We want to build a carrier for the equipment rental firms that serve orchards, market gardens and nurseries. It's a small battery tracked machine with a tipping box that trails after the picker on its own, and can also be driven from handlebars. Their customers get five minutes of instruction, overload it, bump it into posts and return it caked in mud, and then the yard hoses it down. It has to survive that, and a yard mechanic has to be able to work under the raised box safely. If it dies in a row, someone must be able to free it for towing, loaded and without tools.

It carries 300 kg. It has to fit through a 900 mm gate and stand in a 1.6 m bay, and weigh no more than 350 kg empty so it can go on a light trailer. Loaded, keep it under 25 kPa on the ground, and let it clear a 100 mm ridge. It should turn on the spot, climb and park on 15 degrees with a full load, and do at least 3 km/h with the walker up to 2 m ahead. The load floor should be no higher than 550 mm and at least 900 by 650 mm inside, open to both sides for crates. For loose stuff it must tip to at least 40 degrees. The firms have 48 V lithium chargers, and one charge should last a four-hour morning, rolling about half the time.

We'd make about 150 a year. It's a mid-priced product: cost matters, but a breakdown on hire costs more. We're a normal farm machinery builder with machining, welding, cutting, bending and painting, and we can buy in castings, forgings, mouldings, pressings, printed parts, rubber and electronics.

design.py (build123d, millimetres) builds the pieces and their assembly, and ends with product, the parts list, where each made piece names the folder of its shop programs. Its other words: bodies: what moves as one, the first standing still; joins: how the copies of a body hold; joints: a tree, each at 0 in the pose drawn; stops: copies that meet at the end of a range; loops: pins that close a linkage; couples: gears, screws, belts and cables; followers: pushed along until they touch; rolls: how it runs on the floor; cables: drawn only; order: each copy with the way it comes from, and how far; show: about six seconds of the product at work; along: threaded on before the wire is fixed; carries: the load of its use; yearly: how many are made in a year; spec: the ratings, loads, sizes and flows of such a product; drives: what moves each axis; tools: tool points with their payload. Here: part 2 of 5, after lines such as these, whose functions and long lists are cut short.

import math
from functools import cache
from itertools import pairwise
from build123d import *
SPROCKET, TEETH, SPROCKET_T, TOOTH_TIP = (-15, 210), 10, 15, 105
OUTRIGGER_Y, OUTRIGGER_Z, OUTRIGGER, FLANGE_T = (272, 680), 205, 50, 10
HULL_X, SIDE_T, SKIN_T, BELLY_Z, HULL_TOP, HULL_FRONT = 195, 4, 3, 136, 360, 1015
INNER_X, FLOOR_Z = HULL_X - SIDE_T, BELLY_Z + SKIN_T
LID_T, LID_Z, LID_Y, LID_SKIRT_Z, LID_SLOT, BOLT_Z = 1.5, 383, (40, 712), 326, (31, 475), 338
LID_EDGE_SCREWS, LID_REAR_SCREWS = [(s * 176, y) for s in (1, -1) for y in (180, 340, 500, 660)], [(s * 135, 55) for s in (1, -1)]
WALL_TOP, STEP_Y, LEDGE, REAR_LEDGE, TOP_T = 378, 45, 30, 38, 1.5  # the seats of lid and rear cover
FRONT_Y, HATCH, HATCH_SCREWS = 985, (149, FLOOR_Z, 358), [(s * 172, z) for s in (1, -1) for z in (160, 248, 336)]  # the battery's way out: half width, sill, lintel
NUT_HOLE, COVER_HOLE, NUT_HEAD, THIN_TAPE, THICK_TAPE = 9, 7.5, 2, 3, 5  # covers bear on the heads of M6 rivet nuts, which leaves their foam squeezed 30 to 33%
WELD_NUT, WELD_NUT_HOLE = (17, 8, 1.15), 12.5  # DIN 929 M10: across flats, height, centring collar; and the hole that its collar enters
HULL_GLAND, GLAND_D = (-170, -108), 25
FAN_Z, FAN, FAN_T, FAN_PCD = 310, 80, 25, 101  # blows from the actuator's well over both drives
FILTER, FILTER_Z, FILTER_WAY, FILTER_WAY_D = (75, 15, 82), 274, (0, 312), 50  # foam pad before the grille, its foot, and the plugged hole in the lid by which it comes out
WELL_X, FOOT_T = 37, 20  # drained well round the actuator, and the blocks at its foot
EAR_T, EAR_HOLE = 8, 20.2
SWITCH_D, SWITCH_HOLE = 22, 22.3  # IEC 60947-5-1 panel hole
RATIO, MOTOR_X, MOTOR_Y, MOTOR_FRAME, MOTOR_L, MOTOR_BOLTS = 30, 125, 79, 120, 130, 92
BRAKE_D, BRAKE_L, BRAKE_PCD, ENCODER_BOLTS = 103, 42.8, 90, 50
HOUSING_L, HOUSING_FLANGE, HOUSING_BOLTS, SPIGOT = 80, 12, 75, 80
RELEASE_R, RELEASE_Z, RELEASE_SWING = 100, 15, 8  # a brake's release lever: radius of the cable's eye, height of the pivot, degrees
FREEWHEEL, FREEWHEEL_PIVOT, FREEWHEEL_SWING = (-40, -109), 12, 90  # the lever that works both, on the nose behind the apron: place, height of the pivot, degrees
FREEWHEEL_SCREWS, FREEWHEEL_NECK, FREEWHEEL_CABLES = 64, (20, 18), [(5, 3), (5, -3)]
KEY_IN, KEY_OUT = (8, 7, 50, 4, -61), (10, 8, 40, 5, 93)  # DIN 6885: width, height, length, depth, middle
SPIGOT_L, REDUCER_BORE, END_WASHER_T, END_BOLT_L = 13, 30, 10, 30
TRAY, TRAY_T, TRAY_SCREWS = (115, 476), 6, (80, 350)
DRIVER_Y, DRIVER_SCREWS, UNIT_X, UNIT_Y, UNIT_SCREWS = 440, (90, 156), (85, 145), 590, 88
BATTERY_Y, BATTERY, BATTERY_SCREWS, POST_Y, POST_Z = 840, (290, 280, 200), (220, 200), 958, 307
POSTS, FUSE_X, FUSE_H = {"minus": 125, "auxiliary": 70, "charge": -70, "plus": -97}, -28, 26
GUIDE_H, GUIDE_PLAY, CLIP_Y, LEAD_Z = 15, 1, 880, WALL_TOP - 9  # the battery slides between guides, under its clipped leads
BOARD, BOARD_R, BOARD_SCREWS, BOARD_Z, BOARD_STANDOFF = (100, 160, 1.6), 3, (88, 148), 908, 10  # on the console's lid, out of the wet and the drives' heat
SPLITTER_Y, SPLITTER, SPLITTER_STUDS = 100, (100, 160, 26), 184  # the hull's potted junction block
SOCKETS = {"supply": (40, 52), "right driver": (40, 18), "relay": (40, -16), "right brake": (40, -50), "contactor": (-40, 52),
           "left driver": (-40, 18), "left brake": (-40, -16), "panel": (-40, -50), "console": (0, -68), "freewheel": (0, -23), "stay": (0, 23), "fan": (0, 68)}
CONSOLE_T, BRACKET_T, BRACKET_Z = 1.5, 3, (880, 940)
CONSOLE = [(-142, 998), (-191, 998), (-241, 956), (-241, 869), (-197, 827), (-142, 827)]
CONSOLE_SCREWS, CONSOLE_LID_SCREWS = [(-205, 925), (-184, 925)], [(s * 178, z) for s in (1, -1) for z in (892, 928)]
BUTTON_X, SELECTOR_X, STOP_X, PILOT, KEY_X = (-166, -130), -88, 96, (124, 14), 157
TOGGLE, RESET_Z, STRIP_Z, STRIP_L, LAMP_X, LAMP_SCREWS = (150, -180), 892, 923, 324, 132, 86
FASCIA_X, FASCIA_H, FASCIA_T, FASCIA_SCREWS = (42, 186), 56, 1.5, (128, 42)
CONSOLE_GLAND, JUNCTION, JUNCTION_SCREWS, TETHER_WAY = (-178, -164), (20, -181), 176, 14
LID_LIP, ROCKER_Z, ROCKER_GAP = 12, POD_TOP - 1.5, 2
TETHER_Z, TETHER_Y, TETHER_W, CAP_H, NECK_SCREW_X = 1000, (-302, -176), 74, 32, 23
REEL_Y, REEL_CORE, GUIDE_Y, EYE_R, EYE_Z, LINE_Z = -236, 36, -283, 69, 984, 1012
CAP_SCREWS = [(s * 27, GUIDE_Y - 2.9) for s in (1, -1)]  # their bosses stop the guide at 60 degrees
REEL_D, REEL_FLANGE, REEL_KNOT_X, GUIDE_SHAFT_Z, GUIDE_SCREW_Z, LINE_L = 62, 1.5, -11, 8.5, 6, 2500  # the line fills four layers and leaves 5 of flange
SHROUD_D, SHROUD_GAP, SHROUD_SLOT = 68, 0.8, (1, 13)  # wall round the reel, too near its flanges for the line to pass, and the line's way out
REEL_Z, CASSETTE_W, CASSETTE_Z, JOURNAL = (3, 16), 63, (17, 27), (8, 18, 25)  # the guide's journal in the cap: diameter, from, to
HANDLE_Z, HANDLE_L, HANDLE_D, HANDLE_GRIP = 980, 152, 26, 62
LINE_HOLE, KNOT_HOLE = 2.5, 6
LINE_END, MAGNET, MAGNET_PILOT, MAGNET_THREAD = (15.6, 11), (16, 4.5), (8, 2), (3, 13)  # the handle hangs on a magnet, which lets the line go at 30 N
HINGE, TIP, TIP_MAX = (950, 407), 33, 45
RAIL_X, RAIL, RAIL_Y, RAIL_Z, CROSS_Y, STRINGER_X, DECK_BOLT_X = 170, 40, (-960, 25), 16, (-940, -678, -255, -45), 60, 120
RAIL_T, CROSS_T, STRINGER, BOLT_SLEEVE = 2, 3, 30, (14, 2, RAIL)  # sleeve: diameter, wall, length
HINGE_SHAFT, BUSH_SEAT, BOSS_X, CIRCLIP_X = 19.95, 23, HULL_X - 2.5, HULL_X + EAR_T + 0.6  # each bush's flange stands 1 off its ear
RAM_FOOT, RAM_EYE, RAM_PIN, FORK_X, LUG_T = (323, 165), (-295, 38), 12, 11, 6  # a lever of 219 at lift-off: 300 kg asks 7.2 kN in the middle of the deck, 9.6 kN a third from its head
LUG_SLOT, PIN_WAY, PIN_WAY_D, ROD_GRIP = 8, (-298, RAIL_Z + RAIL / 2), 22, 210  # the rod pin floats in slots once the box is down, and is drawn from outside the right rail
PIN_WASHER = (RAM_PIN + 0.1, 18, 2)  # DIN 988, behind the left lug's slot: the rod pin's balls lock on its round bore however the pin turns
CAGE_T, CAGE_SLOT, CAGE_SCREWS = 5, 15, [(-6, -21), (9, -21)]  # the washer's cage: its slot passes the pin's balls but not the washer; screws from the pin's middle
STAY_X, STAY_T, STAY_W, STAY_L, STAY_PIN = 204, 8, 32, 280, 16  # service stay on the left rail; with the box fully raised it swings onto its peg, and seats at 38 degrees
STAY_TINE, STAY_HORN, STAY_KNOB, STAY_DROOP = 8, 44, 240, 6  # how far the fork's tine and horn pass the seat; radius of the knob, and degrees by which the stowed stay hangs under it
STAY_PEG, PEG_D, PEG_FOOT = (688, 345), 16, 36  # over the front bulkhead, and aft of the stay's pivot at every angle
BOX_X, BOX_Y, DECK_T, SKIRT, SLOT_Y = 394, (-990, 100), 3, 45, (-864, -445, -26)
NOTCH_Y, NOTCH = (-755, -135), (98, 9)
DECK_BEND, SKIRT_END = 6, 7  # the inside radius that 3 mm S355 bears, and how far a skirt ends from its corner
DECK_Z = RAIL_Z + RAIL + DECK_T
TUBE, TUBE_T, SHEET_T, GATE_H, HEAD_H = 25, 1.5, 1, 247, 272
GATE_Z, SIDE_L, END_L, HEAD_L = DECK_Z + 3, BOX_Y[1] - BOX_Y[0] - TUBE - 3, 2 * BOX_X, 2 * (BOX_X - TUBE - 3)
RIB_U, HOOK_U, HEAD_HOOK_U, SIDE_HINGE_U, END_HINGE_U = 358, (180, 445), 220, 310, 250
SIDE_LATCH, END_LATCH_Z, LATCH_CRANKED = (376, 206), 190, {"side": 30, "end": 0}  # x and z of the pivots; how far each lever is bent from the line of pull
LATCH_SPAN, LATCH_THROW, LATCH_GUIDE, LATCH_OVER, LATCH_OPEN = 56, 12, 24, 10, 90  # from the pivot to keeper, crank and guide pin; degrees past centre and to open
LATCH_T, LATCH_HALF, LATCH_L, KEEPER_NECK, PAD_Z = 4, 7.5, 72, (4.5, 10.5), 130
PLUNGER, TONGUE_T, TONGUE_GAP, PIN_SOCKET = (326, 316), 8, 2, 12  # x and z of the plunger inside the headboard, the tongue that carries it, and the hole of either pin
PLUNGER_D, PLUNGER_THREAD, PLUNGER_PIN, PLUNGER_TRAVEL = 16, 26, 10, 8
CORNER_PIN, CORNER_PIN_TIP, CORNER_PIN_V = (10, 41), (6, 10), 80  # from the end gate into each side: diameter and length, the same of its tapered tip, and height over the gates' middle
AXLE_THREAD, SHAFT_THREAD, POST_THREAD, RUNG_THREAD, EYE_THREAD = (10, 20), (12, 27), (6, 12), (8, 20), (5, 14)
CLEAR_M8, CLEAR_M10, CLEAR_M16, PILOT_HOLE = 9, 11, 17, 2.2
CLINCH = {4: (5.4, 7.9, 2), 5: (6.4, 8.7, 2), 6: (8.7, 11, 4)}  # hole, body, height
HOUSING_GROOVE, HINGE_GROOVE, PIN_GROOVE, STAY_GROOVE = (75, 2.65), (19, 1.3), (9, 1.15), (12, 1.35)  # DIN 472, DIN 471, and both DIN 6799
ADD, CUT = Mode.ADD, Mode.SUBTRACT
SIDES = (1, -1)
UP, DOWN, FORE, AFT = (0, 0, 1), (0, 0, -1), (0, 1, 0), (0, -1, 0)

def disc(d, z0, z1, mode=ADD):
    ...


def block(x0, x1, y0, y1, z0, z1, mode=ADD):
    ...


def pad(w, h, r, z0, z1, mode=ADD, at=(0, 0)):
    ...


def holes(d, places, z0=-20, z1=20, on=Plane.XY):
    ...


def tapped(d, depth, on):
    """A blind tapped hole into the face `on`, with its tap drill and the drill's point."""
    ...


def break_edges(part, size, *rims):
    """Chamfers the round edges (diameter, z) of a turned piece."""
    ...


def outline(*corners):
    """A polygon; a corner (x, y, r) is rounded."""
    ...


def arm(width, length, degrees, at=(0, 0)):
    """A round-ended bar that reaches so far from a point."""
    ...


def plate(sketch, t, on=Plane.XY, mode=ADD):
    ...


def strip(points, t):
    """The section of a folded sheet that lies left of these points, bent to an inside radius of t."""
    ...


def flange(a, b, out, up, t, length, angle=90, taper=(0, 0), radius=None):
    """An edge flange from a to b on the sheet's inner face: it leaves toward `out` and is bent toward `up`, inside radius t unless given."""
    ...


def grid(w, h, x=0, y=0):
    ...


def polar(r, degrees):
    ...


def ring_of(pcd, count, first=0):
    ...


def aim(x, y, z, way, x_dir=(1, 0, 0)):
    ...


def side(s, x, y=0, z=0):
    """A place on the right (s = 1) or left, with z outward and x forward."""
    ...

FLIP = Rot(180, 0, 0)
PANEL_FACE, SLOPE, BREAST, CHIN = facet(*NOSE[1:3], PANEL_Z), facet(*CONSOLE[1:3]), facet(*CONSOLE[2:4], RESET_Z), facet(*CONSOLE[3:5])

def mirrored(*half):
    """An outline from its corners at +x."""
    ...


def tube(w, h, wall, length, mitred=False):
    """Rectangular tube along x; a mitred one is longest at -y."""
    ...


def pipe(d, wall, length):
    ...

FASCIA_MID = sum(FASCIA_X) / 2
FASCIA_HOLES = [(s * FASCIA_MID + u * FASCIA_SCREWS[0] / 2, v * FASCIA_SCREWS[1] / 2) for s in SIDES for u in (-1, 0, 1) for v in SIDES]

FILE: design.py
@cache
def make_console():
    with BuildPart() as console:
        plate(strip(CONSOLE, CONSOLE_T), 2 * HULL_X, Plane.YZ.offset(-HULL_X))
        holes(SWITCH_HOLE, [(x, 0) for x in (*BUTTON_X, SELECTOR_X, STOP_X, KEY_X)], -3, 1, SLOPE)
        holes(8.3, [PILOT], -3, 1, SLOPE)
        holes(PILOT_HOLE, FASCIA_HOLES, -3, 1, SLOPE)
        holes(4, [(s * NECK_SCREW_X, 0) for s in SIDES], -3, 1, SLOPE)
        holes(TETHER_WAY, [(0, 0)], -3, 1, SLOPE)  # tether leads
        holes(6.2, [TOGGLE], -3, 1, Plane.XY.offset(CONSOLE[0][1]))
        holes(SWITCH_HOLE, [(0, 0)], -3, 1, BREAST)
        holes(5, [(40, STRIP_Z - RESET_Z)], -3, 1, BREAST)
        for s in SIDES:
            plate(outline(*[(s * LAMP_X + x, y, 3) for x, y in ((-27, -11), (27, -11), (27, 11), (-27, 11))]), 4, CHIN.offset(-3), CUT)
            holes(4.5, [(s * LAMP_X + u * LAMP_SCREWS / 2, 0) for u in SIDES], -3, 1, CHIN)
        bottom = Plane.XY.offset(CONSOLE[-1][1])
        holes(GLAND_D + 0.5, [CONSOLE_GLAND], -1, 3, bottom)
        holes(4.5, [(JUNCTION[0] + s * JUNCTION_SCREWS / 2, JUNCTION[1]) for s in SIDES], -1, 3, bottom)
    return console.part


def fascia(s, switches, lamps=()):
    with BuildPart() as part:
        pad(FASCIA_X[1] - FASCIA_X[0], FASCIA_H, 3, 0, FASCIA_T, at=(s * FASCIA_MID, 0))
        holes(3.2, [p for p in FASCIA_HOLES if s * p[0] > 0])
        holes(SWITCH_HOLE, [(x, 0) for x in switches])
        for lamp in lamps:
            holes(8.3, [lamp])
    return part.part


@cache
def make_right_fascia():
    return fascia(1, (STOP_X, KEY_X), [PILOT])


@cache
def make_left_fascia():
    return fascia(-1, (*BUTTON_X, SELECTOR_X))


BRACKET_Y, BRACKET_MID = CONSOLE[0][0] - CONSOLE_T, sum(BRACKET_Z) / 2


@cache
def make_console_bracket():
    h = BRACKET_Z[1] - BRACKET_Z[0]
    with BuildPart() as bracket:
        plate(strip([(0, CONSOLE[2][0] + CONSOLE_T), (0, BRACKET_Y), (-30, BRACKET_Y)], BRACKET_T), h, Plane.XY.offset(-h / 2))
        holes(CLINCH[6][0], [(y, s * (z - BRACKET_MID)) for y, z in CONSOLE_SCREWS for s in SIDES], -5, 1, Plane.YZ)
        holes(CLINCH[5][0], [(x - HULL_X, z - BRACKET_MID) for x, z in CONSOLE_LID_SCREWS[:2]], -5, 5, Plane.XZ.offset(-BRACKET_Y))
    return bracket.part


BOARD_STUDS = grid(*BOARD_SCREWS[::-1], 0, BOARD_Z)
LIP_Z = CONSOLE[0][1] - CONSOLE_T - 2


@cache
def make_console_lid():  # its lip squeezes a seal under the console's top; rain that gets by runs out below
    x, low, high = HULL_X - 0.5, CONSOLE[-1][1] + CONSOLE_T + 0.5, LIP_Z - 2 * CONSOLE_T
    with BuildPart() as lid:
        plate(mirrored((x, low, 2), (x, high)), CONSOLE_T)
        flange((-x, high, CONSOLE_T), (x, high, CONSOLE_T), FORE, UP, CONSOLE_T, LID_LIP - 2 * CONSOLE_T)
        holes(5.5, CONSOLE_LID_SCREWS)
        holes(4.2, BOARD_STUDS)
    return lid.part


# ======== Tether unit
TETHER_L, TETHER_MID, SOCKET_DEEP = TETHER_Y[1] - TETHER_Y[0], sum(TETHER_Y) / 2, LINE_END[1] + MAGNET[1]


@cache
def make_tether_base():
    (y1, z1), (y0, z0) = CONSOLE[1:3]
    foot = (y0 - 5, z0 - 5 * (z1 - z0) / (y1 - y0))
    with BuildPart() as base:
        pad(TETHER_W, TETHER_L, 14, z1, TETHER_Z, at=(0, TETHER_MID))
        plate(outline((-272, z1), (-272, 972, 8), (-256, foot[1], 5), foot, (y1, z1)), 66, Plane.YZ.offset(-33))
        plate(outline((-300, z1), (-300, 974, 6), (-265, 968), (-265, z1)), 34, Plane.YZ.offset(-17))
        pad(28, 88, 12, 940, TETHER_Z - 3, CUT, at=(0, -253))  # room of the two sensors
        holes(10.3, [(0, REEL_Y), (0, GUIDE_Y)], on=Plane.XY.offset(TETHER_Z))
        holes(3.4, CAP_SCREWS, on=Plane.XY.offset(TETHER_Z))
        holes(2.7, [(s * NECK_SCREW_X, 0) for s in SIDES], -1, 14, SLOPE)
        top = REEL_Z[1] + 0.5
        with Locations((0, REEL_Y, TETHER_Z)):
            disc(SHROUD_D, 0, top)
            disc(REEL_D + 2 * SHROUD_GAP, 0, top, CUT)
            block(*SHROUD_SLOT, -SHROUD_D / 2, 0, REEL_Z[0] + REEL_FLANGE, top, CUT)
        holes(4.5, [(REEL_Y, TETHER_Z + sum(REEL_Z) / 2)], 0, SHROUD_D / 2, Plane.YZ)  # passes the reel's set screw
    return base.part


@cache
def make_tether_cap():
    wall = 2.5

    def dome(inset):
        with BuildPart() as body:
            pad(TETHER_W - 2 * inset, TETHER_L - 2 * inset, 14 - inset, 0, CAP_H - inset, at=(0, TETHER_MID))
            split(bisect_by=Plane((0, TETHER_Y[1] - 30, CAP_H - inset), z_dir=(0, -0.03, 1)), keep=Keep.BOTTOM)
            fillet([e for e in body.edges() if e.bounding_box().min.Z > 20 and (abs(e.center().X) > 1 or abs(e.center().Y - TETHER_MID) > 50)], 6 - inset)
        return body.part

    with BuildPart() as cap:
        add(dome(0))
        add(dome(wall), mode=CUT)
        block(-40, 40, TETHER_Y[0], GUIDE_Y + 4, 0, 15, CUT)  # mouth in which the guide swings
        with Locations(*CAP_SCREWS):
            disc(8, 0, 27.5)
        holes(2.3, CAP_SCREWS, 0, 12)
        pad(TETHER_W - 2, CASSETTE_W + 2 * wall, 1, 21, CAP_H, at=(0, REEL_Y))  # pocket of the spring cassette
        pad(CASSETTE_W + 0.4, CASSETTE_W + 0.4, 3, 21, CASSETTE_Z[1], CUT, at=(0, REEL_Y))
        with Locations((0, GUIDE_Y)):  # upper bearing of the guide
            disc(JOURNAL[0] + 6, JOURNAL[1], CAP_H)
            disc(JOURNAL[0] + 0.5, JOURNAL[1], JOURNAL[2] + 0.5, CUT)
        add(dome(0), mode=Mode.INTERSECT)
    return cap.part


@cache
def make_guide_arm():
    line, tip = LINE_Z - TETHER_Z, EYE_Z - TETHER_Z
    with BuildPart() as guide:
        plate(outline((0, 3), (0, 14), (-47, 14, 12), (-66, tip + 8), (-66, tip), (-60, tip, 4), (-42, 3, 4)), 14, Plane.YZ.offset(-7))
        plate(outline((0, 9), (0, 20), (-EYE_R, 20), (-EYE_R, tip + 6), (-62, tip + 6, 4), (-45, 9, 8)), 6, Plane.YZ.offset(-3), CUT)  # the line runs between two ribs
        disc(16, 3, line + 4)
        disc(JOURNAL[0], line + 4, JOURNAL[2])
        break_edges(guide, 0.8, (JOURNAL[0], JOURNAL[2]))
        with Locations((0, -EYE_R)):
            disc(13, tip, tip + 6)
        holes(6, [(0, -EYE_R)], tip, tip + 8)
        holes(4, [(0, line)], -9, 9, Plane.XZ)
        disc(6.2, 3, GUIDE_SHAFT_Z, CUT)
        holes(2.3, [(0, GUIDE_SCREW_Z)], 0, 9, Plane.YZ)  # a screw bears on the flat of the sensor's shaft
    return guide.part


@cache
def make_reel():
    (low, high), middle = REEL_Z, sum(REEL_Z) / 2
    with BuildPart() as reel:
        disc(REEL_D, low, high)
        disc(REEL_D, low + REEL_FLANGE, high - REEL_FLANGE, CUT)
        disc(REEL_CORE, low, high)
        disc(6, low, high, CUT)
        holes(3, [(0, middle)], 0, REEL_CORE / 2 + 1, Plane.YZ)  # set screw
        holes(LINE_HOLE, [(0, middle)], -REEL_CORE / 2 - 1, REEL_KNOT_X, Plane.YZ)
        holes(KNOT_HOLE, [(REEL_KNOT_X, 0)])  # the line's knot lies in here
    return reel.part


@cache
def make_tether_handle():
    with BuildPart() as handle:
        disc(22, -HANDLE_L, 0)
        disc(HANDLE_D, -HANDLE_GRIP, 0)
        break_edges(handle, 2, (HANDLE_D, 0), (22, -HANDLE_L))
        disc(MAGNET[0] + 0.2, -SOCKET_DEEP, 0, CUT)  # socket of the magnet and the line's end
        r, deep = MAGNET_PILOT[0] / 2, SOCKET_DEEP + MAGNET_PILOT[1]
        revolve(Plane.XZ * outline((0, 0), (r, 0), (r, -deep), (0, -deep - 0.6 * r)), Axis.Z, mode=CUT)
        tapped(*MAGNET_THREAD, Pos(0, 0, -SOCKET_DEEP))
        tapped(*EYE_THREAD, Pos(0, 0, -HANDLE_L) * FLIP)
    return handle.part


@cache
def make_line_end():  # the magnet's keeper
    d, length = LINE_END
    with BuildPart() as end:
        disc(d, -length, 0)
        break_edges(end, 0.5, (d, 0))
        disc(LINE_HOLE, -length / 2, 0, CUT)
        holes(KNOT_HOLE, [(0, -length / 2)], -d, d, Plane.YZ)  # the line's knot lies in here
    return end.part


# ======== Tipping frame and box
CROSS_L = 2 * RAIL_X - RAIL
STRINGER_L = [b - a - RAIL for a, b in pairwise(CROSS_Y)]
RAIL_WAY, STRINGER_WAY = PIN_WAY[0] - sum(RAIL_Y) / 2, PIN_WAY[0] - sum(CROSS_Y[1:3]) / 2
LOWERED_SLOPE = math.degrees(math.atan2(HINGE[1] + RAM_EYE[1] - RAM_FOOT[1], HINGE[0] + RAM_EYE[0] - RAM_FOOT[0]))


@cache
def make_frame_rail():
    with BuildPart() as rail:
        add(tube(RAIL, RAIL, RAIL_T, RAIL_Y[1] - RAIL_Y[0]))
        holes(PIN_WAY_D, [(RAIL_WAY, 0)], -RAIL, RAIL, Plane.XZ)  # on the right for the rod pin, on the left for the stay's pivot
    return rail.part


@cache
def make_cross_tube():
    with BuildPart() as cross:
        add(tube(RAIL, RAIL, CROSS_T, CROSS_L))
        holes(BOLT_SLEEVE[0] + 0.25, [(s * DECK_BOLT_X, 0) for s in SIDES], -RAIL, RAIL)
    return cross.part


@cache
def make_bolt_sleeve():  # keeps a deck stud from crushing its tube
    return pipe(*BOLT_SLEEVE)


@cache
def make_rear_stringer():
    return tube(STRINGER, RAIL, TUBE_T, STRINGER_L[0])


@cache
def make_middle_stringer():
    with BuildPart() as stringer:
        add(tube(STRINGER, RAIL, TUBE_T, STRINGER_L[1]))
        holes(PIN_WAY_D, [(STRINGER_WAY, 0)], -RAIL, RAIL, Plane.XZ)  # passes the rod pin
    return stringer.part


@cache
def make_front_stringer():
    return tube(STRINGER, RAIL, TUBE_T, STRINGER_L[2])


def hinge_boss(bore):
    with BuildPart() as boss:
        disc(2 * RAIL_Z, -RAIL, 0)
        disc(bore, -RAIL, 0, CUT)
        break_edges(boss, 0.5, *[(2 * RAIL_Z, z) for z in (-RAIL, 0)])
        break_edges(boss, 0.5 + (BUSH_SEAT - bore) / 2, *[(bore, z) for z in (-RAIL, 0)])
    return boss.part


@cache
def make_hinge_boss():  # H7 seat of a 20 x 23 bush
    return hinge_boss(BUSH_SEAT)


@cache
def make_hinge_shaft():
    end = HULL_X + EAR_T + 6
    with BuildPart() as shaft:
        disc(HINGE_SHAFT, -end, end)
        break_edges(shaft, 1, (HINGE_SHAFT, -end), (HINGE_SHAFT, end))
        for s in SIDES:
            disc(HINGE_SHAFT + 1, s * CIRCLIP_X, s * (CIRCLIP_X + HINGE_GROOVE[1]), CUT)
            disc(HINGE_GROOVE[0], s * CIRCLIP_X, s * (CIRCLIP_X + HINGE_GROOVE[1]))
    return shaft.part


@cache
def make_rod_lug():  # hooks round the third cross tube
    face, under = CROSS_Y[2] - RAIL / 2 - RAM_EYE[0], RAIL_Z - RAM_EYE[1]
    with BuildPart() as lug:
        plate(outline((face, 16), (-14, 16, 8), (-24, -8, 12), (-8, under - 10, 10), (face + 24, under - 10, 4), (face + 30, under), (face, under)), LUG_T)
        plate(arm(RAM_PIN + 0.3, LUG_SLOT, 180 + LOWERED_SLOPE), LUG_T, mode=CUT)
        holes(4, CAGE_SCREWS)  # tapped; only the left lug's are used
    return lug.part


@cache
def make_washer_cage():  # keeps the pin washer on the left lug when the rod pin is drawn, and lets it slide along the slot
    (_, d, t), slope = PIN_WASHER, 180 + LOWERED_SLOPE
    with BuildPart() as cage:
        plate(arm(d + 6, LUG_SLOT, slope), CAGE_T)
        plate(outline((-14, -6), (-11, -27, 4), (14, -27, 4), (11, 0)), CAGE_T)
        plate(arm(d + 0.6, LUG_SLOT, slope), t + 1, Plane.XY.offset(CAGE_T - t - 0.4), CUT)
        plate(arm(CAGE_SLOT, LUG_SLOT, slope), CAGE_T, mode=CUT)
        holes(4.5, CAGE_SCREWS)
    return cage.part


def clip_pin(d, head, high, grip, groove):
    """A pin with its DIN 6799 groove so far under the head."""
    with BuildPart() as pin:
        disc(head, 0, high)
        disc(d, -grip - 4, 0)
        break_edges(pin, 0.8, (head, high), (d, -grip - 4))
        disc(d, -grip - groove[1], -grip, CUT)
        disc(groove[0], -grip - groove[1], -grip)
    return pin.part


FOOT_GRIP, STAY_GRIP = 2 * (WELL_X + SKIN_T) + 0.8, STAY_T + 0.4
STAY_BOSS_L = STAY_X - RAIL_X - RAIL / 2


@cache
def make_foot_pin():
    return clip_pin(RAM_PIN, 18, 3, FOOT_GRIP, PIN_GROOVE)


@cache
def make_stay_pivot():  # welded into both walls of the rail
    return clip_pin(STAY_PIN, PIN_WAY_D - 0.2, STAY_BOSS_L + RAIL, STAY_GRIP, STAY_GROOVE)


@cache
def make_service_stay():
    """Let go, it swings forward until its horn meets the peg, and its weight keeps the horn there while the box comes down. The actuator's whole pull would be 12.8 kN, 50 MPa in the bar.
    Stowed, a knob clamps it by an ear, so that no notch cuts the bar."""
    half, slot, tine, horn = STAY_W / 2, PEG_D / 2 + 0.5, PEG_D / 2 + 12, PEG_D / 2 + 16
    ear, top = polar(STAY_KNOB, -STAY_DROOP)
    with BuildPart() as stay:
        plate(outline((-half - 2, -half, 15), (ear - 40, -half, 20), (ear - 16, top - 11, 6), (ear + 16, top - 11, 6), (ear + 30, -horn, 10), (STAY_L + STAY_HORN, -horn, 3), (STAY_L + STAY_HORN, -slot, 2),
                      (STAY_L + STAY_TINE, -slot), (STAY_L + STAY_TINE, tine, 4), (STAY_L - 20, tine, 20), (STAY_L - 40, half, 20), (-half - 2, half, 15)), STAY_T)
        plate(arm(2 * slot, 60, 0, (STAY_L, 0)), STAY_T, mode=CUT)
        with BuildSketch():
            SlotArc(CenterArc((0, 0), STAY_KNOB, -STAY_DROOP, -5), CLEAR_M8)
        extrude(amount=STAY_T, mode=CUT)
        holes(STAY_PIN + 0.4, [(0, 0)])
    return stay.part


@cache
def make_stay_boss():
    with BuildPart() as boss:
        disc(20, 0, STAY_BOSS_L)
        break_edges(boss, 0.5, (20, STAY_BOSS_L))
        disc(8, 0, STAY_BOSS_L, CUT)
    return boss.part


PEG_NECK, PEG_HEAD = (STAY_X - HULL_X - 1, STAY_X - HULL_X + STAY_T + 2), 22


@cache
def make_stay_peg():  # its cone leads the horn onto the neck
    (z0, z1), foot, head, neck = PEG_NECK, PEG_FOOT / 2, PEG_HEAD / 2, PEG_D / 2
    with BuildPart() as peg:
        revolve(Plane.XZ * outline((0, 0), (foot, 0), (foot, 3), (head, z0), (neck, z0), (neck, z1), (head, z1), (head, z1 + 3), (0, z1 + 3)), Axis.Z)
        break_edges(peg, 1, (PEG_HEAD, z1 + 3))
    return peg.part


@cache
def make_deck():  # 3 mm S355: 100 kg on a corner, outside the frame, bends it 3 mm at 290 MPa
    bend = DECK_BEND + DECK_T
    z, x, y0, y1, drop = DECK_Z - DECK_T, BOX_X - bend, BOX_Y[0] + bend, BOX_Y[1] - bend, SKIRT - bend
    with BuildPart() as deck:
        plate(mirrored((x - 1, y0), (x - 1, y0 + 1), (x, y0 + 1), (x, y1 - 1), (x - 1, y1 - 1), (x - 1, y1)), DECK_T, Plane.XY.offset(z))
        for s in SIDES:
            flange((s * x, y0 + 1, z), (s * x, y1 - 1, z), (s, 0, 0), DOWN, DECK_T, drop, radius=DECK_BEND)
            block(s * (x + DECK_BEND), s * BOX_X, BOX_Y[0] + SKIRT_END, BOX_Y[1] - SKIRT_END, DECK_Z - SKIRT, DECK_Z - bend)
        for y, s in zip((y1, y0), SIDES):
            flange((1 - x, y, z), (x - 1, y, z), (0, s, 0), DOWN, DECK_T, drop, radius=DECK_BEND)
            block(SKIRT_END - BOX_X, BOX_X - SKIRT_END, y + s * DECK_BEND, y + s * bend, DECK_Z - SKIRT, DECK_Z - bend)
        holes(8, [(s * DECK_BOLT_X, y) for s in SIDES for y in CROSS_Y], z, DECK_Z)  # for flush studs
        plate(outline((-215, 0), (215, 0), (200, 36, 5), (-200, 36, 5)), 6, Plane.XZ.offset(-BOX_Y[0] - 4), CUT)
        with BuildSketch(Plane.YZ):  # lashing slots
            with Locations(*[(y, DECK_Z - 26) for y in SLOT_Y]):
                SlotOverall(44, 12)
            with Locations(*[(y, DECK_Z - SKIRT) for y in NOTCH_Y]):
                RectangleRounded(NOTCH[0], 2 * NOTCH[1], 4)
        extrude(amount=BOX_X + 1, both=True, mode=CUT)
    return deck.part


def gate_tube(length, mitred=False):
    return tube(TUBE, TUBE, TUBE_T, length, mitred)


def gate_sheet(length, height, *cut_outs):
    with BuildPart() as sheet:
        pad(length - 12, height - 12, 2, 0, SHEET_T)
        for cut_out in cut_outs:
            plate(cut_out, SHEET_T, mode=CUT)
    return sheet.part


LONG_BAY, SHORT_BAY = RIB_U - TUBE, SIDE_L / 2 - RIB_U - 1.5 * TUBE
POST_X, HEAD_X, GATE_TOP, TONGUE_Y = BOX_X - TUBE / 2, HEAD_L / 2, GATE_Z + GATE_H, BOX_Y[0] + TUBE + SHEET_T + TONGUE_GAP
PLUNGER_HOLES = [(s * PLUNGER[0], DECK_Z + HEAD_H - TUBE / 2 - PLUNGER[1]) for s in SIDES]  # in a head rail


@cache
def make_side_rail():
    return gate_tube(SIDE_L, True)


@cache
def make_end_rail():
    return gate_tube(END_L, True)


@cache
def make_head_rail():
    with BuildPart() as rail:
        add(gate_tube(HEAD_L, True))
        holes(PIN_SOCKET, PLUNGER_HOLES, -TUBE, 0)
    return rail.part


@cache
def make_gate_post():
    return gate_tube(GATE_H, True)


@cache
def make_socket_post():  # a side gate's front post
    with BuildPart() as post:
        add(make_gate_post())
        holes(PIN_SOCKET, [(CORNER_PIN_V, 0)], 0, TUBE, Plane.XZ)
    return post.part


@cache
def make_pin_post():  # the end gate's
    with BuildPart() as post:
        add(make_gate_post())
        holes(CORNER_PIN[0] + 0.2, [(CORNER_PIN_V, 0)])
    return post.part


@cache
def make_corner_pin():  # welded through its post
    (d, length), (tip, taper) = CORNER_PIN, CORNER_PIN_TIP
    with BuildPart() as pin:
        revolve(Plane.XZ * outline((0, 0), (d / 2, 0), (d / 2, length - taper), (tip / 2, length), (0, length)), Axis.Z)
    return pin.part


@cache
def make_gate_tongue():  # reaches from a side gate's top rail along the inside of the headboard; drawn about its plunger
    root, top, r = BOX_X - TUBE - PLUNGER[0], GATE_TOP - PLUNGER[1], DECK_Z + HEAD_H - PLUNGER[1]
    with BuildPart() as tongue:
        plate(outline((root, top - TUBE + 2 * TUBE_T), (root, top - 2 * TUBE_T), (r, r, 10), (-r, r, r - 1), (-r, -r, r - 1), (r, top - TUBE + 2 * TUBE_T, 10)), TONGUE_T, Plane.XY.offset(-TONGUE_T / 2))
        holes(PLUNGER_D, [(0, 0)])
    return tongue.part


@cache
def make_head_post():
    return gate_tube(HEAD_H, True)


@cache
def make_gate_rib():
    return gate_tube(GATE_H - 2 * TUBE)


@cache
def make_head_rib():
    return gate_tube(HEAD_H - 2 * TUBE)


@cache
def make_long_waist_rail():
    return gate_tube(LONG_BAY)


@cache
def make_short_waist_rail():
    return gate_tube(SHORT_BAY)


@cache
def make_side_sheet():  # both top corners are notched for the tongue, so that one sheet serves either side
    u, v = SIDE_L / 2 - (TONGUE_Y - BOX_Y[0]) - TONGUE_T - 4, GATE_H / 2 - TUBE + 1
    return gate_sheet(SIDE_L, GATE_H, *[outline((s * u, v, 1), (s * SIDE_L / 2, v), (s * SIDE_L / 2, GATE_H / 2), (s * u, GATE_H / 2)) for s in SIDES])

@cache
def make_end_sheet():  # notched round the corner pins
    return gate_sheet(END_L, GATE_H, *[arm(PIN_SOCKET, TUBE, 90 - s * 90, (s * POST_X, CORNER_PIN_V)) for s in SIDES])


@cache
def make_head_sheet():  # notched round the plungers
    return gate_sheet(HEAD_L, HEAD_H, *[arm(PIN_SOCKET + 2, TUBE, 90, (s * PLUNGER[0], PLUNGER[1] - DECK_Z - HEAD_H / 2)) for s in SIDES])


HOOK_D, HOOK_R, HOOK_OUT, HOOK_DROP = 6, 8, 19, 36


@cache
def make_rope_hook():
    with BuildPart() as hook:
        with BuildLine():
            FilletPolyline((0, -HOOK_DROP, 0), (0, -HOOK_DROP, HOOK_OUT), (0, 0, HOOK_OUT), radius=HOOK_R)
        with BuildSketch():
            with Locations((0, -HOOK_DROP)):
                Circle(HOOK_D / 2)
        sweep()
    return hook.part


@cache
def make_latch_keeper():
    with BuildPart() as keeper:
        disc(14, 0, KEEPER_NECK[0])
        disc(8, *KEEPER_NECK)
        disc(14, KEEPER_NECK[1], 13)
        break_edges(keeper, 0.8, (14, 13))
    return keeper.part


# ======== Bought parts
HEXAGONS = {6: (10, 4, 5.2), 10: (16, 6.4, 8.4), 8: (13, 5.3, 6.8), 12: (18, 7.5, 10.8), 16: (24, 10, 14.8)}  # across flats, head, nut
BUTTON_HEADS = {4: (7.6, 2.2), 5: (9.5, 2.75), 6: (10.5, 3.3), 8: (14, 4.4)}


def hexagon(af, z0, z1, mode=ADD):
    plate(outline(*ring_of(af / math.cos(math.pi / 6), 6)), z1 - z0, Plane.XY.offset(z0), mode)


@cache
def make_hex_bolt(d, length):
    with BuildPart() as bolt:
        hexagon(HEXAGONS[d][0], 0, HEXAGONS[d][1])
        disc(d, -length, 0)
    return bolt.part


@cache
def make_flange_bolt():  # DIN 6921 M10 x 20: its flange bears over the sleeve behind the plate
    with BuildPart() as bolt:
        hexagon(15, 0, 9.2)
        revolve(Plane.XZ * outline((0, -20), (5, -20), (5, 0), (11.15, 0), (11.15, 1.5), (7, 3.3), (0, 3.3)), Axis.Z)
    return bolt.part


@cache
def make_threaded_rod(d, length):
    with BuildPart() as rod:
        disc(d, -length, 0)
        break_edges(rod, 0.6, (d, -length))
    return rod.part


@cache
def make_button_screw(d, length):
    head, high = BUTTON_HEADS[d]
    with BuildPart() as screw:
        with BuildSketch(Plane.XZ):
            with BuildLine():
                Polyline((0.22 * head, high), (0, high), (0, -length), (d / 2, -length), (d / 2, 0), (head / 2, 0), (head / 2, 0.15 * high))
                RadiusArc((0.22 * head, high), (head / 2, 0.15 * high), 0.55 * head)
            make_face()
        revolve(axis=Axis.Z)
        hexagon(0.62 * d, 0.35 * high, high, CUT)
    return screw.part


@cache
def make_cap_screw(d, length):
    with BuildPart() as screw:
        disc({3: 5.5, 4: 7, 5: 8.5, 8: 13, 10: 16}[d], 0, d)
        disc(d, -length, 0)
        hexagon(0.78 * d, 0.45 * d, d, CUT)
    return screw.part


@cache
def make_tapping_screw(d, length):
    with BuildPart() as screw:
        disc(1.9 * d, 0, 0.82 * d)
        fillet(screw.edges().sort_by(Axis.Z)[-1], 0.4 * d)
        disc(d, 0.8 * d - length, 0)
        with Locations((0, 0, 0.4 * d - length)):
            Cone(0.1 * d, d / 2, 0.8 * d)
    return screw.part


@cache
def make_nut(d, high=None, nylon=0):
    high = high or HEXAGONS[d][2]
    with BuildPart() as nut:
        hexagon(HEXAGONS[d][0], 0, high)
        if nylon:
            disc(0.92 * HEXAGONS[d][0], high, high + nylon)
        disc(d, 0, high + nylon, CUT)
    return nut.part


@cache
def make_weld_nut():  # as welded, with its projections melted down
    af, high, collar = WELD_NUT
    with BuildPart() as nut:
        hexagon(af, -high, 0)
        disc(WELD_NUT_HOLE - 0.1, 0, collar)
        disc(10, -high, collar, CUT)
    return nut.part


@cache
def make_o_ring(bore, cord):
    with BuildPart() as ring:
        Torus((bore + cord) / 2, cord / 2)
    return ring.part


@cache
def make_ring(bore, outside, high):
    """Washers, standoffs, seals and the like."""
    with BuildPart() as ring:
        disc(outside, 0, high)
        disc(bore, 0, high, CUT)
    return ring.part


@cache
def make_set_screw():
    with BuildPart() as screw:
        disc(3, -6, 0)
        hexagon(1.5, -2, 0, CUT)
    return screw.part


@cache
def make_clip(bore, outside, high, gap):
    with BuildPart() as clip:
        add(make_ring(bore, outside, high))
        block(-gap / 2, gap / 2, -outside, 0, 0, high, CUT)
    return clip.part


@cache
def make_clinch_nut(d):
    hole, body, high = CLINCH[d]
    with BuildPart() as nut:
        disc(body, 0, high)
        disc(hole, -0.9, 0)
        disc(d, -1, high, CUT)
    return nut.part


@cache
def make_stud(d, length):  # self-clinching: its head is pressed in flush
    with BuildPart() as stud:
        disc(d, 0, length)
    return stud.part


@cache
def make_dowel(d, length):
    with BuildPart() as dowel:
        disc(d, 0, length)
        break_edges(dowel, 0.06 * length, (d, 0), (d, length))
    return dowel.part


def sunk_head(mode=ADD):
    """The 90 degree head of an ISO 10642 M3, under z = 0."""
    revolve(Plane.XZ * outline((0, 0), (3.36, 0), (0, -3.36)), Axis.Z, mode=mode)


@cache
def make_magnet_screw():
    with BuildPart() as screw:
        sunk_head()
        disc(3, -16, 0)
        hexagon(2, -1.2, 0, CUT)
    return screw.part


@cache
def make_pot_magnet():
    with BuildPart() as magnet:
        disc(MAGNET[0], -MAGNET[1], 0)
        disc(3.4, -MAGNET[1], 0, CUT)
        sunk_head(CUT)
    return magnet.part


@cache
def make_bumper():
    with BuildPart() as bumper:
        with Locations((0, 0, -1.5)):
            Cone(5, 6, 3)
    return bumper.part


@cache
def make_lead_clip():
    with BuildPart() as clip:
        pad(24, 24, 2, -2, 0)
        with Locations(aim(0, 0, LEAD_Z - WALL_TOP, FORE)):
            disc(15, -5, 5)
            disc(9, -5, 5, CUT)
    return clip.part


RIVET_NUT_L, RIVET_NUT_THREAD = {SIDE_T: 13.7, TOP_T: 11.2}, 6.5  # behind the face of a sheet so thick, as set


@cache
def make_rivet_nut(t, head=NUT_HEAD):  # without the collar that folds behind the sheet
    with BuildPart() as nut:
        disc(13, 0, head)
        disc(NUT_HOLE, -RIVET_NUT_L[t], 0)
        disc(6, -RIVET_NUT_L[t], 0, CUT)
        disc(7.2, RIVET_NUT_THREAD - RIVET_NUT_L[t], head, CUT)
    return nut.part


def tape(t, *runs):
    """Foam tape at its free thickness, laid in straight runs (x0, x1, y0, y1) that are alike on both sides."""
    with BuildPart() as seal:
        for s in SIDES:
            for x0, x1, y0, y1 in runs:
                block(s * x0, s * x1, y0, y1, 0, t)
    return seal.part


@cache
def make_lid_seal():  # along the ledges, across the front bulkhead and round the well
    x, rear, front = LID_SLOT[0], OUTRIGGER_Y[0] - 7.5, OUTRIGGER_Y[1] + 1
    skirt = LID_Y[0] + LID_T
    with BuildPart() as seal:
        add(tape(THICK_TAPE, (0, x + 15, rear, rear + 15), (x, x + 15, rear, front), (x, 183, front - 15, front), (166, 186, STEP_Y, front), (168, HULL_X, skirt + LID_T, skirt + THICK_TAPE)))
        for s in SIDES:  # down the rear skirt's corners, against the step in the walls
            block(s * 168, s * (HULL_X + NUT_HEAD), skirt, skirt + THICK_TAPE, -8, THICK_TAPE - LID_T)
        holes(13.5, LID_EDGE_SCREWS)
    return seal.part


@cache
def make_step_seal():  # under the lid's rear skirt; its ends are turned down over the rear cover's edges
    x, y0, y1 = INNER_X - 1, LID_Y[0] - 5, LID_Y[0] + 5
    with BuildPart() as seal:
        add(tape(THICK_TAPE, (0, x, y0, y1)))
        for s in SIDES:
            block(s * x, s * (x + THICK_TAPE), y0, y1, -THICK_TAPE, THICK_TAPE)
    return seal.part


@cache
def make_cover_seal():
    return tape(THIN_TAPE, (0, 168, -91, -81), (158, 168, -91, 40), (158, 186, 30, 40))


@cache
def make_hatch_seal():
    x, sill, lintel = HATCH[0] + 2, HATCH[1] - 1, HATCH[2] + 1
    return tape(THIN_TAPE, (0, x + 10, sill - 10, sill), (x, x + 10, sill, lintel), (0, x + 10, lintel, lintel + 10))


@cache
def make_console_seal():
    return tape(THIN_TAPE, (0, HULL_X - 0.5, -LID_LIP, -2 * CONSOLE_T))


@cache
def make_hole_plug():  # pressed from 0.5 strip and painted like the lid, on which it lies all but flush
    r, t, grip = FILTER_WAY_D / 2, 0.5, LID_T
    with BuildPart() as plug:
        revolve(Plane.XZ * outline((0, 0), (r - t, 0), (r - t, -grip - 0.2), (r - 0.1, -grip - 1), (r - 1.5, -8), (r - 1, -8), (r + 0.4, -grip - 1), (r, -grip), (r, 0), (r + 2, 0), (r + 1.5, t), (0, t)), Axis.Z)
        with PolarLocations(0, 12):
            block(r - 3, r + 1, -3, 3, -8, 0, CUT)  # between its spring fingers
    return plug.part


@cache
def make_air_filter():
    w, t, h = FILTER
    with BuildPart() as foam:
        block(-w / 2, w / 2, 0, t, 0, h)
    return foam.part


@cache
def make_inner_ring(bore, outside, width):
    return make_ring(bore, bore + 0.32 * (outside - bore), width)


@cache
def make_outer_ring(bore, outside, width):
    with BuildPart() as ring:
        add(make_ring(bore + 0.32 * (outside - bore) + 0.1, outside, width))
        for z in (0, width - 0.3):
            disc(outside - 0.27 * (outside - bore), z, z + 0.3, CUT)
    return ring.part


@cache
def make_key(w, h, length):
    with BuildPart() as key:
        with BuildSketch(Plane.YZ):
            SlotOverall(length, w, rotation=90)
        extrude(amount=h)
    return key.part


@cache
def make_flanged_bush():
    with BuildPart() as bush:
        disc(30, 0, 1.5)
        disc(BUSH_SEAT + 0.08, -20, 0)  # oversize as sold
        disc(20, -20, 1.5, CUT)
    return bush.part


@cache
def make_grommet(hole, bore, panel, pierced=None):
    """Open, or closed by a skin that is pierced to grip its cable."""
    with BuildPart() as grommet:
        disc(hole, 0, panel)
        for z in (-2, panel):
            disc(1.16 * hole, z, z + 2)
        disc(bore, -2, panel + 2, CUT)
        if pierced is not None:
            disc(bore, 1, 2)
        if pierced:
            disc(pierced, 1, 2, CUT)
    return grommet.part


@cache
def make_gland():
    with BuildPart() as gland:
        disc(28, 0, 34)
        fillet(gland.edges().sort_by(Axis.Z)[-1], 4)
        hexagon(30, 0, 6)
        hexagon(30, 12, 26)
        disc(GLAND_D, -10, 0)
        disc(16.5, -10, 34, CUT)
    return gland.part


@cache
def make_panel_nut(d, af, high):
    with BuildPart() as nut:
        hexagon(af, -high, 0)
        disc(d, -high, 0, CUT)
    return nut.part


REDUCER_MID, REDUCER_END = MOTOR_X - INNER_X, MOTOR_Y - SPROCKET[0]
INPUT_AXIS = aim(REDUCER_END, 0, REDUCER_MID, (1, 0, 0), UP)


@cache
def make_reducer_case():
    with BuildPart() as case:
        pad(MOTOR_FRAME, MOTOR_FRAME, 10, 2 * REDUCER_MID + 6, 0)
        with Locations(INPUT_AXIS):
            disc(112, MOTOR_FRAME / 2 - REDUCER_END, 0)
            block(-60, 60, -60, 60, -12, 0)
        disc(104, 2 * REDUCER_MID + 16, -24, CUT)
        disc(45.2, 2 * REDUCER_MID, 0, CUT)
        disc(SPIGOT, -4, 0, CUT)
        holes(10, grid(HOUSING_BOLTS, HOUSING_BOLTS), -20, 0)
        with Locations(INPUT_AXIS):
            disc(32.2, -REDUCER_END, 0, CUT)
            disc(44.2, -30.1, -19.9, CUT)
            disc(SPIGOT, -4, 0, CUT)
        holes(8, grid(MOTOR_BOLTS, MOTOR_BOLTS), -12, 0, Plane(INPUT_AXIS))
    return case.part


@cache
def make_reducer_output():
    with BuildPart() as output:
        disc(45, 2 * REDUCER_MID + 6, -5)
        disc(100, REDUCER_MID + 17, -24.1)  # bevel wheel
        disc(56, 2 * REDUCER_MID + 16.1, 2 * REDUCER_MID + 22)  # shoulder of the far bearing
        disc(REDUCER_BORE, 2 * REDUCER_MID, 0, CUT)
        block(0, 18.3, -KEY_IN[0] / 2, KEY_IN[0] / 2, 2 * REDUCER_MID, 0, CUT)
    return output.part


@cache
def make_reducer_input():
    with BuildPart() as pinion:
        disc(32, 28 - REDUCER_END, -5)
        disc(44, -30, -20)  # planet carrier
        disc(19, -42, 0, CUT)
        block(0, 12.3, -3, 3, -42, 0, CUT)
    return pinion.part


@cache
def make_motor_stator():
    with BuildPart() as stator:
        pad(MOTOR_FRAME, MOTOR_FRAME, 10, 0, 10)
        disc(SPIGOT - 0.04, -3, 0)
        disc(106, 10, MOTOR_L)
        with PolarLocations(53, 24, 7.5):
            block(-2, 3.5, -1.5, 1.5, 20, MOTOR_L - 8)
        block(-25, 25, -78, -45, 45, 95)  # terminal box
        disc(64, 16, MOTOR_L - 16, CUT)
        disc(19.2, -3, MOTOR_L, CUT)
        holes(CLEAR_M8, grid(MOTOR_BOLTS, MOTOR_BOLTS), -1, 11)
        holes(5, ring_of(BRAKE_PCD, 3, 90), MOTOR_L - 14, MOTOR_L)
    return stator.part


@cache
def make_motor_rotor():
    with BuildPart() as rotor:
        disc(19, -40, MOTOR_L)
        disc(63, 16.2, MOTOR_L - 16.2)
        disc(14, MOTOR_L, MOTOR_L + 22)
        disc(8, MOTOR_L, MOTOR_L + BRAKE_L + 8)
        block(0, 12, -3, 3, -36, -8)  # keys
        block(0, 9, -2.5, 2.5, MOTOR_L + 2, MOTOR_L + 18)
    return rotor.part


@cache
def make_brake_body():
    with BuildPart() as brake:
        disc(BRAKE_D, 0, BRAKE_L)
        plate(strip([(-48, 3), (-60, 3), (-60, -9), (-RELEASE_R - 8, -9)], 3), 16, Plane.YZ.offset(-8))  # bracket of the release cable's sheath
        with Locations((0, -RELEASE_R)):
            disc(9, -22, -10)
            disc(5.2, -22, -8, CUT)
        for s in SIDES:
            holes(8.1, [(0, RELEASE_Z)], s * 44, s * BRAKE_D, Plane.YZ)
        disc(78, 0, 7.2, CUT)
        disc(32, 0, BRAKE_L, CUT)
        holes(5.3, ring_of(BRAKE_PCD, 3, 90), 0, BRAKE_L)
        holes(3, [(s * ENCODER_BOLTS / 2, 0) for s in SIDES], BRAKE_L - 8, BRAKE_L)
    return brake.part


@cache
def make_brake_lever():  # drawn about its pivot; the brake's own springs bring it back
    with BuildPart() as lever:
        for s in SIDES:
            block(s * 52, s * 56, -68, 6, -5, 5)
            with Locations(Rot(0, 90, 0)):
                disc(8, s * 45, s * 52)
        block(-56, 56, -68, -62, -5, 5)
        block(-5, 5, -RELEASE_R - 6, -62, -4, 4)
        holes(5.2, [(0, -RELEASE_R)])
    return lever.part


@cache
def make_freewheel_base():  # holds the over-centre link and the switch, which aren't drawn
    (neck, deep), pivot = FREEWHEEL_NECK, FREEWHEEL_PIVOT
    with BuildPart() as base:
        pad(FREEWHEEL_SCREWS + 16, 26, 4, 0, 3)
        pad(44, 26, 4, 0, pivot + 10)
        disc(neck, -deep, 0)
        block(-4, 22, -9.2, 9.2, pivot - 4, pivot + 10, CUT)
        holes(14.4, [(0, pivot)], -9.2, 9.2, Plane.XZ)
        holes(6.1, [(0, pivot)], on=Plane.XZ)
        holes(5.2, FREEWHEEL_CABLES, -deep, pivot)
        holes(5.5, [(s * FREEWHEEL_SCREWS / 2, 0) for s in SIDES])
    return base.part


@cache
def make_freewheel_lever():  # drawn about its pivot, lying flat; with the brakes released it stands upright, in plain sight
    with BuildPart() as lever:
        plate(outline((0, -4), (60, -4, 20), (85, 2, 20), (150, 2, 3), (150, 10, 3), (84, 10, 20), (59, 4, 20), (0, 4)), 18, Plane.XZ.offset(-9))
        with Locations(Rot(90, 0, 0)):
            disc(14, -9, 9)
            disc(6, -13, 13)
        holes(11, [(FREEWHEEL_SCREWS / 2, 0)])  # passes the base's screw
    return lever.part


@cache
def make_brake_rotor():
    with BuildPart() as rotor:
        disc(76, 0.1, 7.1)
        disc(30, 0.1, 20)
        disc(14, 0, 20, CUT)
        block(0, 9.3, -2.5, 2.5, 0, 20, CUT)
    return rotor.part


@cache
def make_encoder_head():
    with BuildPart() as head:
        disc(60, 0, 3)
        disc(40, 0, 12)
        disc(22, 0, 9.5, CUT)
        holes(3.4, [(s * ENCODER_BOLTS / 2, 0) for s in SIDES])
    return head.part


@cache
def make_fan_frame():  # it blows toward -z
    with BuildPart() as frame:
        plate(outline(*[(*p, 4) for p in ring_of(FAN * math.sqrt(2), 4)]), FAN_T)
        disc(76.4, 0, FAN_T, CUT)
        disc(35, 0, 3)
        with PolarLocations(0, 4):
            block(15, 39, -2, 2, 0, 3)
        disc(6, 3, 16)
        disc(9, 12, 16)
        holes(4.3, ring_of(FAN_PCD, 4), 0, FAN_T)
    return frame.part


@cache
def make_fan_rotor():  # its blades are drawn flat
    with BuildPart() as rotor:
        disc(35, 3.4, FAN_T - 1)
        with Locations((0, 0, 14)), PolarLocations(26, 7):
            Box(20, 20, 1.2, rotation=(40, 0, 0))
        disc(6.1, 3.4, 16.2, CUT)
        disc(9.2, 11.8, 16.2, CUT)
    return rotor.part


RAM_SHUT, RAM_STROKE, RAM_TUBE, RAM_GEARS = 430, 225, 395, (35, 90)  # its end switches trip 4 after the box has landed, with the pin free in its slots, and just past 45 degrees


@cache
def make_ram_barrel():
    with BuildPart() as barrel:
        with Locations(Rot(0, 90, 0)):
            disc(32, -16, 16)
        block(-16, 16, -16, 16, 0, RAM_GEARS[0])
        pad(64, 124, 30, *RAM_GEARS, at=(0, -30))
        disc(50, RAM_GEARS[1], RAM_TUBE)
        break_edges(barrel, 3, (50, RAM_TUBE))
        with Locations((0, -60)):
            disc(60, RAM_GEARS[1], 198)
        disc(20.1, RAM_GEARS[1] + 5, RAM_TUBE, CUT)
        holes(RAM_PIN + 0.2, [(0, 0)], on=Plane.YZ)
    return barrel.part


@cache
def make_ram_rod():
    with BuildPart() as rod:
        disc(20, RAM_GEARS[1] + 5 - RAM_SHUT, -8)
        with Locations(Rot(0, 90, 0)):
            disc(30, -10.2, 10.2)
        holes(RAM_PIN + 0.2, [(0, 0)], on=Plane.YZ)
    return rod.part


@cache
def make_rod_pin():  # its two balls stand out behind the washer until the button is pressed
    with BuildPart() as pin:
        disc(28, 0, 21)
        disc(RAM_PIN, -ROD_GRIP - 11, 0)
        break_edges(pin, 1.5, (28, 21), (RAM_PIN, -ROD_GRIP - 11))
        disc(10, 21, 26)
        with Locations(*[(*polar(4.6, LOWERED_SLOPE + s * 90), -ROD_GRIP - 1.5) for s in SIDES]):
            Sphere(2.3)
    return pin.part


@cache
def make_buffer():
    with BuildPart() as buffer:
        disc(40, -40, 0)
        fillet(buffer.edges().sort_by(Axis.Z)[0], 4)
        disc(8, -14, 0, CUT)
    return buffer.part


@cache
def make_tube_plug():
    with BuildPart() as plug:
        pad(RAIL, RAIL, 2 * RAIL_T, 0, 4)
        pad(RAIL - 2 * RAIL_T, RAIL - 2 * RAIL_T, RAIL_T, -14, 0)
        pad(RAIL - 8, RAIL - 8, 1, -14, 0, CUT)
    return plug.part


@cache
def make_fixed_leaf():
    with BuildPart() as leaf:
        block(-50, 50, -24, -5.3, -4, 0)
        for s in SIDES:
            block(s * 25.2, s * 50, -6, 0, -4, 0)
        with Locations(Rot(0, 90, 0)):
            for s in SIDES:
                disc(10, s * 25.2, s * 50)
            disc(6, -50, 50, CUT)
    return leaf.part


@cache
def make_swing_leaf():
    with BuildPart() as leaf:
        block(-50, 50, 5.3, 24, -4, 0)
        block(-25, 25, 0, 6, -4, 0)
        with Locations(Rot(0, 90, 0)):
            disc(10, -25, 25)
            disc(6.2, -25, 25, CUT)
    return leaf.part


@cache
def make_gate_pin():  # knurled under its head; driven out, it frees the gate
    with BuildPart() as pin:
        with Locations(Rot(0, 90, 0)):
            disc(6, -50, 50)
            disc(9, 50, 52.5)
    return pin.part


def beside(gap, radius):
    """The angle between an arm and a pin at this radius, where the pin's centre stands `gap` off the arm's middle line."""
    return math.degrees(math.asin(gap / radius))


# A latch is drawn about its pivot and its middle plane, with the keeper at +x. As the lever opens, anticlockwise, its crank passes dead centre
# and the hook rocks off the keeper on the guide pin. Shutting draws the gate in by 6; opening takes about 20 N at the grip.
CRANK = polar(LATCH_THROW, 180 - LATCH_OVER)
HOOK_WAY = math.degrees(math.atan2(-CRANK[1], LATCH_GUIDE - CRANK[0]))
CHEEK_Z, STOP_PIN_R = 4.5, 14.5
STOP_PIN_WAY = 180 - LATCH_OVER - beside(7 + 3, STOP_PIN_R)


@cache
def make_latch_base(kind):
    with BuildPart() as base:
        for s in SIDES:
            for cheek, high in ((arm(18, 22, 180 + LATCH_CRANKED[kind]), LATCH_HALF), (arm(10, STOP_PIN_R, STOP_PIN_WAY), CHEEK_Z + 2), (arm(12, LATCH_GUIDE, 0), CHEEK_Z + 2)):
                plate(cheek, high - CHEEK_Z, Plane.XY.offset(min(s * CHEEK_Z, s * high)))
        for d, at in ((6, polar(STOP_PIN_R, STOP_PIN_WAY)), (5, (LATCH_GUIDE, 0))):
            with Locations(at):
                disc(d, -CHEEK_Z, CHEEK_Z)
        holes(8.2, [(0, 0)])
    return base.part


@cache
def make_latch_lever(kind):
    handle, fork, inner = 180 + LATCH_CRANKED[kind], CHEEK_Z - 0.2, LATCH_T / 2 + 0.2
    tail = STOP_PIN_WAY - beside(4 + 3, STOP_PIN_R) - LATCH_OPEN
    with BuildPart() as lever:
        for z in (-fork, inner):
            for leaf in (arm(14, 31, handle), arm(14, LATCH_THROW, 180 - LATCH_OVER), arm(8, STOP_PIN_R, tail)):
                plate(leaf, fork - inner, Plane.XY.offset(z))
        plate(arm(14, LATCH_L - 39, handle, polar(32, handle)), 2 * inner, Plane.XY.offset(-inner))
        for s in SIDES:
            disc(8, s * fork, s * (CHEEK_Z + 2))
        with Locations(CRANK):
            disc(5, -fork, fork)
    return lever.part


@cache
def make_latch_hook():
    nose = LATCH_THROW + LATCH_SPAN + 4
    with BuildPart() as hook:
        plate(outline((-6, -6, 5), (42, -6, 8), (58, 6.5, 6), (nose, 6.5, 3), (nose, -11, 3), (nose + 8, -11, 4), (nose + 8, 14.5, 8), (54, 14.5, 15), (38, 6, 15), (-6, 6, 5)), LATCH_T, Plane.XY.offset(-LATCH_T / 2))
        plate(arm(5.2, LATCH_THROW, 0, (LATCH_GUIDE, 0)), LATCH_T, Plane.XY.offset(-LATCH_T / 2), CUT)
        holes(5.2, [(0, 0)])
    return hook.part


@cache
def make_latch_grip():
    with BuildPart() as grip:
        block(-9, 9, -LATCH_L - 4, -39, -4, 4)
        fillet(grip.edges(), 2.5)
        block(-7, 7, -LATCH_L, -39, -LATCH_T / 2 - 0.2, LATCH_T / 2 + 0.2, CUT)
    return grip.part


@cache
def make_plunger_body():
    with BuildPart() as body:
        disc(PLUNGER_D, -PLUNGER_THREAD, 0)
        break_edges(body, 0.9, (PLUNGER_D, -PLUNGER_THREAD))
        hexagon(19, 0, 8)
        disc(PLUNGER_PIN + 0.06, -PLUNGER_THREAD, 8, CUT)
    return body.part


@cache
def make_plunger_pin():  # drawn with the pin out
    tip = -PLUNGER_THREAD - PLUNGER_TRAVEL
    with BuildPart() as pin:
        disc(PLUNGER_PIN, tip, 9)
        break_edges(pin, 0.8, (PLUNGER_PIN, tip))
        revolve(Plane.XZ * outline((0, 8.3), (9.6, 8.3), (9.6, 19, 6), (16.4, 26.5, 3), (12, 37.3, 8), (0, 37.3)), Axis.Z)
    return pin.part


@cache
def make_battery():
    w, length, h = BATTERY
    with BuildPart() as battery:
        pad(w, length, 10, 0, h)
        block(-w, w, length / 2 - 50, length, POST_Z - FLOOR_Z - 13, h, CUT)
        holes(8, grid(*BATTERY_SCREWS), 0, 15)
        with Locations(*[(x, POST_Y - BATTERY_Y) for x in POSTS.values()]):
            disc(16, POST_Z - FLOOR_Z - 13, POST_Z - FLOOR_Z)
        holes(8, [(POSTS["plus"], POST_Y - BATTERY_Y)], POST_Z - FLOOR_Z - 15, POST_Z - FLOOR_Z)
        block(-60, 60, length / 2 - 45, length, 45, 125, CUT)  # a handle to draw it by, and two grips to carry it by
        with Locations(side(1, 0, length / 2 - 9, 85)):
            disc(16, -60, 60)
        for s in SIDES:
            block(s * (w / 2 - 25), s * w, -55, 55, 140, 175, CUT)
    return battery.part


DRIVER_H, DRIVER_PLUS, DRIVER_MINUS, DRIVER_MOTOR, DRIVER_ENCODER, DRIVER_BUS = 58, (-25, 55), (25, 30), (0, -40), (-38, -55), (38, -55)


@cache
def make_motor_driver():
    with BuildPart() as driver:
        pad(110, 170, 5, 0, 3)
        pad(110, 140, 5, 0, 45)
        for d, at in ((10, DRIVER_PLUS), (10, DRIVER_MINUS), (24, DRIVER_MOTOR), (12, DRIVER_ENCODER), (12, DRIVER_BUS)):
            with Locations(at):
                disc(d, 45, DRIVER_H)
        holes(4.5, grid(*DRIVER_SCREWS))
        holes(5, [DRIVER_PLUS], DRIVER_H - 10, DRIVER_H)
    return driver.part


TIP_FUSE_TAB, TIP_FUSE_OUT = 2, (0, 44, 8)


@cache
def make_tip_fuse():  # on the right driver's plus terminal, where the thin leads begin
    _, y, z = TIP_FUSE_OUT
    with BuildPart() as fuse:
        block(-6, 6, -6, 12, 0, TIP_FUSE_TAB)
        pad(16, 30, 3, 0, 2 * z, at=(0, y - 21))
        with Locations(aim(*TIP_FUSE_OUT, AFT)):
            disc(8, 0, 6)
        holes(5.3, [(0, 0)])
    return fuse.part


def power_unit(w, h, *terminals):
    with BuildPart() as unit:
        pad(w, 100, 4, 0, 3)
        pad(w, 72, 4, 0, h)
        with Locations(*terminals):
            disc(12, h, h + 10)
        holes(4.5, [(0, s * UNIT_SCREWS / 2) for s in SIDES])
    return unit.part


@cache
def make_fuse():  # on the battery's plus post, right behind the hatch
    with BuildPart() as fuse:
        block(FUSE_X - 11, 10, -11, 11, 0, 4)
        pad(22, 22, 3, 4, FUSE_H - 6, at=(FUSE_X, 0))
        with Locations((FUSE_X, 0)):
            disc(12, FUSE_H - 6, FUSE_H)
        holes(8.4, [(0, 0)])
    return fuse.part


@cache
def make_contactor():
    return power_unit(52, 58, (0, 14), (0, -14), (16, -28))


@cache
def make_converter():
    return power_unit(58, 36, (0, 26), (0, 0), (0, -26))


@cache
def make_tip_relay():
    return power_unit(50, 28, (8, 26), (8, 0), (8, -26), (-10, -26))


@cache
def make_hull_junction():
    with BuildPart() as junction:
        pad(*SPLITTER[:2], 3, 0, SPLITTER[2] - 6)
        pad(30, SPLITTER_STUDS + 20, 5, 0, TRAY_T)
        with Locations(*SOCKETS.values()):
            disc(16, SPLITTER[2] - 6, SPLITTER[2])
        holes(6.6, [(0, s * SPLITTER_STUDS / 2) for s in SIDES])
    return junction.part


SWITCH_DEEP = 30


def switch_body(collar, high):
    disc(collar, 0, high)
    disc(SWITCH_D, -SWITCH_DEEP, 0)


@cache
def make_push_button():
    with BuildPart() as button:
        switch_body(25, 2)
        break_edges(button, 1, (25, 2))
        disc(18.5, 1, 2, CUT)
        disc(16, 1, 2)
    return button.part


@cache
def make_selector():
    with BuildPart() as selector:
        switch_body(29, 9)
        disc(22, 9, 14)
        pad(8, 24, 3, 14, 27)
    return selector.part


@cache
def make_key_switch():
    with BuildPart() as switch:
        switch_body(29, 9)
        disc(18, 9, 11)
        plate(outline((-4, 11), (4, 11), (4, 18), (11, 22, 3), (11, 38, 6), (-11, 38, 6), (-11, 22, 3), (-4, 18)), 2.4, Plane.YZ.offset(-1.2))
        hanging = Plane((0, -14, 29), x_dir=(1, 0, 0), z_dir=(0, -1, 1))  # the key's ring, and the spare key on it
        with Locations(hanging):
            Torus(10, 0.8)
        plate(outline((-9, -6, 4), (9, -6, 4), (9, -21, 3), (3.5, -24), (3.5, -44, 2), (-3.5, -44, 2), (-3.5, -24), (-9, -21, 3)), 2.4, hanging.offset(-1.2))
    return switch.part


@cache
def make_stop_body():
    with BuildPart() as body:
        switch_body(29.5, 7)
        disc(18, 2, 7, CUT)
    return body.part


@cache
def make_stop_head():
    with BuildPart() as head:
        disc(38, 11, 24)
        fillet(head.edges().sort_by(Axis.Z)[-1], 9)
        disc(18, 6, 11)
    return head.part


@cache
def make_toggle_switch():
    with BuildPart() as switch:
        block(-6.5, 6.5, -4, 4, -9, 0)
        disc(6, 0, 8)
        disc(3, 8, 19)
    return switch.part
